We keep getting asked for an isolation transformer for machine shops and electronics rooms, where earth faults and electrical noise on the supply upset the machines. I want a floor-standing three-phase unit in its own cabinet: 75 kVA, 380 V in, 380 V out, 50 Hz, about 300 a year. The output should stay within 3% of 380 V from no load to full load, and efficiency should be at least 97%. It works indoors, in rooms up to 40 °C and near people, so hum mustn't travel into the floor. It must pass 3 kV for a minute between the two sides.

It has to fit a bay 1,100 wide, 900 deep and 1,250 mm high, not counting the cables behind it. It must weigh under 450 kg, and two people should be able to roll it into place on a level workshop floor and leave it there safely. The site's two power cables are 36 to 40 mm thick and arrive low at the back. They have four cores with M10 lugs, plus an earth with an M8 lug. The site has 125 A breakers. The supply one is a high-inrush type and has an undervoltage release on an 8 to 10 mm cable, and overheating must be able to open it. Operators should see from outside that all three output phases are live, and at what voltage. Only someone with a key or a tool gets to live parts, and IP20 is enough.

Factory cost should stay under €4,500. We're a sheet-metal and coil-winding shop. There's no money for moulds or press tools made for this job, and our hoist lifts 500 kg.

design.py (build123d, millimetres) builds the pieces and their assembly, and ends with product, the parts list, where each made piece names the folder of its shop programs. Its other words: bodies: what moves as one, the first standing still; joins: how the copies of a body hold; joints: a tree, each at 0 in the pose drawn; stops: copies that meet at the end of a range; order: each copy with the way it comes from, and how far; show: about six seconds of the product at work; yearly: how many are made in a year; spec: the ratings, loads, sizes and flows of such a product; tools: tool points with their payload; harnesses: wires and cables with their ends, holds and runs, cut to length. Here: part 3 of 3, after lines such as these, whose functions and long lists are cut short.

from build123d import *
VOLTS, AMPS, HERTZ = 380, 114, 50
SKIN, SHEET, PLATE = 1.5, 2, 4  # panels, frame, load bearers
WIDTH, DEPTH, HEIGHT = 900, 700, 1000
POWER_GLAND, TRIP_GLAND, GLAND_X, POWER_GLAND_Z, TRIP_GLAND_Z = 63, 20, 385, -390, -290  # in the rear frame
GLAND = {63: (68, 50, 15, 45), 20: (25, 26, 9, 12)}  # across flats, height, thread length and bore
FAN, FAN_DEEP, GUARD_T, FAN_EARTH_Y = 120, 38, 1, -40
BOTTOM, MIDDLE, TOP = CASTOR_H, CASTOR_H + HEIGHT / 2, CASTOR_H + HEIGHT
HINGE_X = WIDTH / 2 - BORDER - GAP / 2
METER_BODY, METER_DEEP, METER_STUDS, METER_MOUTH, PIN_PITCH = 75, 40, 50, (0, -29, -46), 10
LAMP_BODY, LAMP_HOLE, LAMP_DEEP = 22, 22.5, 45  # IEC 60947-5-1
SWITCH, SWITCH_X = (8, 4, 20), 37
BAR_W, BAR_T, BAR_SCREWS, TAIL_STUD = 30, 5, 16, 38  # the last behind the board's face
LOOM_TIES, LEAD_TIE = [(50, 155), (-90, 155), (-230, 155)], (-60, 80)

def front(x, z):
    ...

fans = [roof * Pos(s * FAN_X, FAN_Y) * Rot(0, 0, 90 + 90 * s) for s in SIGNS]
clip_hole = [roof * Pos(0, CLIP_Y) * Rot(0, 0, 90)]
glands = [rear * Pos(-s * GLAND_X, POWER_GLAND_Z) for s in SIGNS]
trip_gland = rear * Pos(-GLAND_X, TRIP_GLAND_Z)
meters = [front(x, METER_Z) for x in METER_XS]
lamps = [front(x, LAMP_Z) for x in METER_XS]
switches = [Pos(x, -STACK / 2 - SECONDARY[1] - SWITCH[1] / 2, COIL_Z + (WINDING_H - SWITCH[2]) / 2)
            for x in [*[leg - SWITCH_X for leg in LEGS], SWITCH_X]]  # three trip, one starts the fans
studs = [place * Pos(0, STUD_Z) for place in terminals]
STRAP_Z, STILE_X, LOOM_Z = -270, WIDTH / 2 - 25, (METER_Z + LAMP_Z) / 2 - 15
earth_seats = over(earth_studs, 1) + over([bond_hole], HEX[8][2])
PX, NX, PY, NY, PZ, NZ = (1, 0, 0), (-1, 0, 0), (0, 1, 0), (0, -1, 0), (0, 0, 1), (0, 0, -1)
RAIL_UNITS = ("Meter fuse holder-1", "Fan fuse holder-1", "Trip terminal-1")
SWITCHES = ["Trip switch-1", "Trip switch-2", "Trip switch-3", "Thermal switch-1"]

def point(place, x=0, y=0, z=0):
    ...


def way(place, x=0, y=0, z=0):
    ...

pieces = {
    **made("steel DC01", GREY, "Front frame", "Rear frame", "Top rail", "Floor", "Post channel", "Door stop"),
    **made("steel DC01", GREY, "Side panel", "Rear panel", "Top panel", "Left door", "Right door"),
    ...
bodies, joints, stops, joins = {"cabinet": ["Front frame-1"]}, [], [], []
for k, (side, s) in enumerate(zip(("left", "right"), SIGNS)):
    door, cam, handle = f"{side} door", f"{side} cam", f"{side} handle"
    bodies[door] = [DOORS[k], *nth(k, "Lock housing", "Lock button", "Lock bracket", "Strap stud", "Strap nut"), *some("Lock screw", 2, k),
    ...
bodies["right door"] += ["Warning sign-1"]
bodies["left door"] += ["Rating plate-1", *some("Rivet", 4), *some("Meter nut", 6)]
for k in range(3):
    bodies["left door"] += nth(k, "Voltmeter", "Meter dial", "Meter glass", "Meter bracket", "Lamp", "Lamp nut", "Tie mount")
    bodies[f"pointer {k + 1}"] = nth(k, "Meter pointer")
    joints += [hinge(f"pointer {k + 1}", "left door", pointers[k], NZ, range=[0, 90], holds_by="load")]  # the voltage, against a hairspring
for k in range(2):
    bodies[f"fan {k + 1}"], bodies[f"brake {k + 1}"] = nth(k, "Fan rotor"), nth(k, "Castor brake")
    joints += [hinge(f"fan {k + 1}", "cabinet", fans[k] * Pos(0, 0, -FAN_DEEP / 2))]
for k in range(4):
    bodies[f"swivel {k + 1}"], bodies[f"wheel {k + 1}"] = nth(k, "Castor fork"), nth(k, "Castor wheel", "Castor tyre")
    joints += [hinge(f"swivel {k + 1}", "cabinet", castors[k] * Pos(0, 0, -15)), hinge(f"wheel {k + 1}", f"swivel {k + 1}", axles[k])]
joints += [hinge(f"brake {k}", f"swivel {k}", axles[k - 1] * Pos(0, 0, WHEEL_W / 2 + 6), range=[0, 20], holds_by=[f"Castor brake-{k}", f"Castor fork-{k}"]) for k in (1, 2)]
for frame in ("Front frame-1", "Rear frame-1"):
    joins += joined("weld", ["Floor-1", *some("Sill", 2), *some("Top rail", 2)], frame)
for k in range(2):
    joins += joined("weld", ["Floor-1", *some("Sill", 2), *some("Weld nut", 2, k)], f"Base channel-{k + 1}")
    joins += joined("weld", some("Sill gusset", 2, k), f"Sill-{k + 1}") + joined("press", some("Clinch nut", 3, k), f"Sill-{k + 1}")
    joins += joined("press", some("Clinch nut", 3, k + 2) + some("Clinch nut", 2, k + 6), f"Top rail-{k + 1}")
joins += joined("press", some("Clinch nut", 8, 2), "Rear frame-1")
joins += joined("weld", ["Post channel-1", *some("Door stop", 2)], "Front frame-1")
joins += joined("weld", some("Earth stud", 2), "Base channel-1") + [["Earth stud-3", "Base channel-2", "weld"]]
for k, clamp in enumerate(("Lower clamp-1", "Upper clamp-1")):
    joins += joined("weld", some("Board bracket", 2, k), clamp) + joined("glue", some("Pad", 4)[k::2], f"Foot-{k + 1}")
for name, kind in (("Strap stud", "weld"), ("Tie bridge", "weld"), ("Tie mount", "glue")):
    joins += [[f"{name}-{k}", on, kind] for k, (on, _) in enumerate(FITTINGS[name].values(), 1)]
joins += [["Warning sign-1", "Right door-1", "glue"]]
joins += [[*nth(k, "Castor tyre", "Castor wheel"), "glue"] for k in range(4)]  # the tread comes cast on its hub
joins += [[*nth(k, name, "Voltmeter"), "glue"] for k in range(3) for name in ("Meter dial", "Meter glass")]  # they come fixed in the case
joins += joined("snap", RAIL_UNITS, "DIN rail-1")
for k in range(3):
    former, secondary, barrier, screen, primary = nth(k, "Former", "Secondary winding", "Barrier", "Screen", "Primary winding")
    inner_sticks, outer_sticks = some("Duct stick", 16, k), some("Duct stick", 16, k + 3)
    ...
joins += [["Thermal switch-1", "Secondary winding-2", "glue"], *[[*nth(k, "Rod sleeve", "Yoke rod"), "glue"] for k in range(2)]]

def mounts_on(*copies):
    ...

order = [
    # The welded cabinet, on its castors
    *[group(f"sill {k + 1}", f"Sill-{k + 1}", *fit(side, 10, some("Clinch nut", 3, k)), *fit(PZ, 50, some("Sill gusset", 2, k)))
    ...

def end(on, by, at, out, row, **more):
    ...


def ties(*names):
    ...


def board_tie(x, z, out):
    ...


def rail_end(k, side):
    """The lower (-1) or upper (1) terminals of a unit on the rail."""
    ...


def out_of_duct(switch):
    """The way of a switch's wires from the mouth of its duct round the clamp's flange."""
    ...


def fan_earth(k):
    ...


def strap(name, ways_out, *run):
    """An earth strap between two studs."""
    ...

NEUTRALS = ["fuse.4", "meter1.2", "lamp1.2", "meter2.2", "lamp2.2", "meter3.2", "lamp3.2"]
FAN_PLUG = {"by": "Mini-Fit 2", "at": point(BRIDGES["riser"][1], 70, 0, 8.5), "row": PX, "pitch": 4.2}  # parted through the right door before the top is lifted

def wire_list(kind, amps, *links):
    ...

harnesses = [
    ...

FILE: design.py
    {"name": "Door loom", "after": mounts_on("Front frame-1")[0],
     "ends": {"fuse": rail_end(0, 1),
              **{f"meter{k}": end(f"Voltmeter-{k}", "ferrule", point(place, *METER_MOUTH), NZ, PX, pitch=PIN_PITCH) for k, place in enumerate(meters, 1)},
              **{f"lamp{k}": end(f"Lamp-{k}", "ferrule", point(place, z=-LAMP_DEEP), PY, PX, pitch=PIN_PITCH) for k, place in enumerate(lamps, 1)}},
     "holds": {**{f"board {k}": board_tie(x, z, 5) for k, (x, z) in enumerate(LOOM_TIES, 1)}, **ties("post", "door 1", "door 2", "door 3")},
     "runs": [["fuse", 125, "board 1"],
              {"via": ["board 1", 142, "board 2", 142, "board 3", 335, "post", 380, point(front(-HINGE_X, 0), 10, 10, -50), "door 1"], "cover": "spiral"},
              ["door 1", 135, "door 2", 115, "door 3"], *[[f"door {k}", 95, f"{unit}{k}"] for k in (1, 2, 3) for unit in ("meter", "lamp")]],
     "wires": wire_list("0.75 mm2 flex", 0.03, *[(f"L{k}", f"fuse.{k}", f"meter{k}.1") for k in (1, 2, 3)],
                    *[(f"L{k}", f"meter{k}.1", f"lamp{k}.1") for k in (1, 2, 3)], *[("N", a, b) for a, b in zip(NEUTRALS, NEUTRALS[1:])])},
    {"name": "Switch loom", "after": "Trip terminal-1",  # the three trip switches lie in series, free of the cabinet's own supply
     "ends": {"fuse": rail_end(1, 1), "trip": rail_end(2, 1),
              "plug": {**FAN_PLUG, "out": NZ, "mates": "Fan loom.plug"},
              **{f"switch{k}": end(name, "lead", point(place, y=-0.5, z=SWITCH[2] / 2), PZ, PX, pitch=3)
                 for k, (name, place) in enumerate(zip(SWITCHES, switches), 1)}},
     "holds": ties("clamp 1", "clamp 2", "clamp 3", "clamp 4", "riser"),
     "runs": [*[{"via": [f"switch{k}", 158, *out_of_duct(place), f"clamp {k}"], "dressed": True} for k, place in enumerate(switches, 1)],
              ["clamp 1", 210, "clamp 2", 80, "clamp 4", 130, "clamp 3", 185, "fuse"], ["clamp 3", 195, "trip"], ["clamp 4", 95, "riser", 65, "plug"]],
     "wires": wire_list("0.75 mm2 silicone", 0.2, ("L3", "fuse.1", "switch4.1"), ("FANS", "switch4.2", "plug.1"), ("N", "fuse.2", "plug.2"),
                        ("TRIP 1", "trip.1", "switch1.1"), ("TRIP 2", "switch1.2", "switch2.1"),
                        ("TRIP 3", "switch2.2", "switch3.1"), ("TRIP 4", "switch3.2", "trip.2"))},
    {"name": "Fan loom", "after": "@top",
     "ends": {"plug": {**FAN_PLUG, "out": PZ, "mates": "Switch loom.plug"},
              **{f"fan{k}": end(f"Fan-{k}", "spade 2.8", point(place, FAN / 2 + 1, 0, -SKIN - FAN_DEEP / 2), way(place, x=1), PY, pitch=PIN_PITCH)
                 for k, place in enumerate(fans, 1)}},
     "holds": {**ties("top front", "top rear"), "saddle": {"tie": "Tie saddle-1", "at": point(clip_hole[0], 0, -16, -SKIN - 8), "along": PY}},
     "runs": [["plug", 290, "top front", 200, "top rear", 120, "saddle"], *[{"via": ["saddle", 190, f"fan{k}"], "cover": "ties"} for k in (1, 2)]],
     "wires": wire_list("0.75 mm2 silicone", 0.2, ("FANS", "plug.1", "fan1.1"), ("FANS", "fan1.1", "fan2.1"),
                        ("N", "plug.2", "fan1.2"), ("N", "fan1.2", "fan2.2"))},
    fan_earth(0), fan_earth(1),
    {"name": "Core jumper", "after": "Earth nut-3",
     "ends": {"clamp": end("Earth bolt-1", "ring M8", point(earth_seats[3]), PY, PZ),
              "base": end("Earth stud-3", "ring M8", point(earth_seats[2]), NX, PZ)},
     "runs": [["clamp", 150, "base"]], "wires": [["PE", "clamp.1", "base.1", "25 mm2 flex green-yellow", 0]]},
    strap("Left door strap", {"left post": NZ, "left door": PZ}, 260, point(front(-HINGE_X, STRAP_Z), 25, 100, -60)),
    strap("Right door strap", {"right post": NZ, "right door": PZ}, 260, point(front(HINGE_X, STRAP_Z), -25, 100, -60)),
    strap("Top strap", {"upper post": PZ, "top": NX}, 420),
    *[strap(f"{side.title()} panel strap", {f"{side} base": PY, f"{side} panel": NZ}, 400) for side in ("left", "right", "rear")],
]

product = {
    "name": "Three-phase isolation transformer cabinet, 75 kVA",
    "yearly": 300,
    "pieces": pieces, "bodies": bodies, "joins": joins, "joints": joints, "stops": stops, "order": order, "harnesses": harnesses,
    "spec": {
        "volts": VOLTS, "amps": AMPS, "hz": HERTZ, "ka": 3.5, "bil_kv": 6, "watts_lost": 1900, "cooling": "AN/AF",
        "ip": "IP20",  # with the doors locked and the site's cables in their glands
        "grams": 406000, "size": [WIDTH, DEPTH + 13 + GLAND[POWER_GLAND][1], TOP],
        "mates": [["Terminal bar-1", "stud M10", point(studs[0], z=BAR_T), NY], ["Terminal bar-5", "stud M10", point(studs[4], z=BAR_T), NY],
                  ["Earth stud-1", "stud M8", point(earth_seats[0]), PZ],
                  ["Rear frame-1", "gland hole M63", point(glands[0]), PY], ["Cable gland-1", "gland M63"],
                  ["Rear frame-1", "gland hole M20", point(trip_gland), PY], ["Trip gland-1", "gland M20"],
                  ["Left door-1", "22 mm hole", point(lamps[1]), NY], ["Lamp-1", "22 mm device"],
                  ["DIN rail-1", "DIN rail"], *[[unit, "DIN foot"] for unit in RAIL_UNITS]],
        # With top, wires and all four base bolts off, the transformer is hoisted by the lugs of both upper clamps
        "swap": {"pull": PZ, "grip": "Upper clamp-1", "release": "Base bolt-1", "live": False, "tools": True},
    },
    "show": [
        {"move": {"left handle": 30, "right handle": 30}, "seconds": 0.4},
        {"move": {"left cam": 90, "right cam": 90}, "seconds": 0.4},
        {"move": {"left door": 120, "right door": 120}, "seconds": 1.4},
        {"move": {"left door": 0, "right door": 0}, "seconds": 1.2},
        {"move": {"left cam": 0, "right cam": 0}, "seconds": 0.4},
        {"move": {"left handle": 0, "right handle": 0}, "seconds": 0.3},
        {"light": True, "seconds": 0.3},
        {"move": {f"pointer {k}": 66 for k in (1, 2, 3)}, "seconds": 0.7},
        {"move": {"fan 1": 1440, "fan 2": 1440}, "seconds": 1.4, "steady": True},
    ],
}
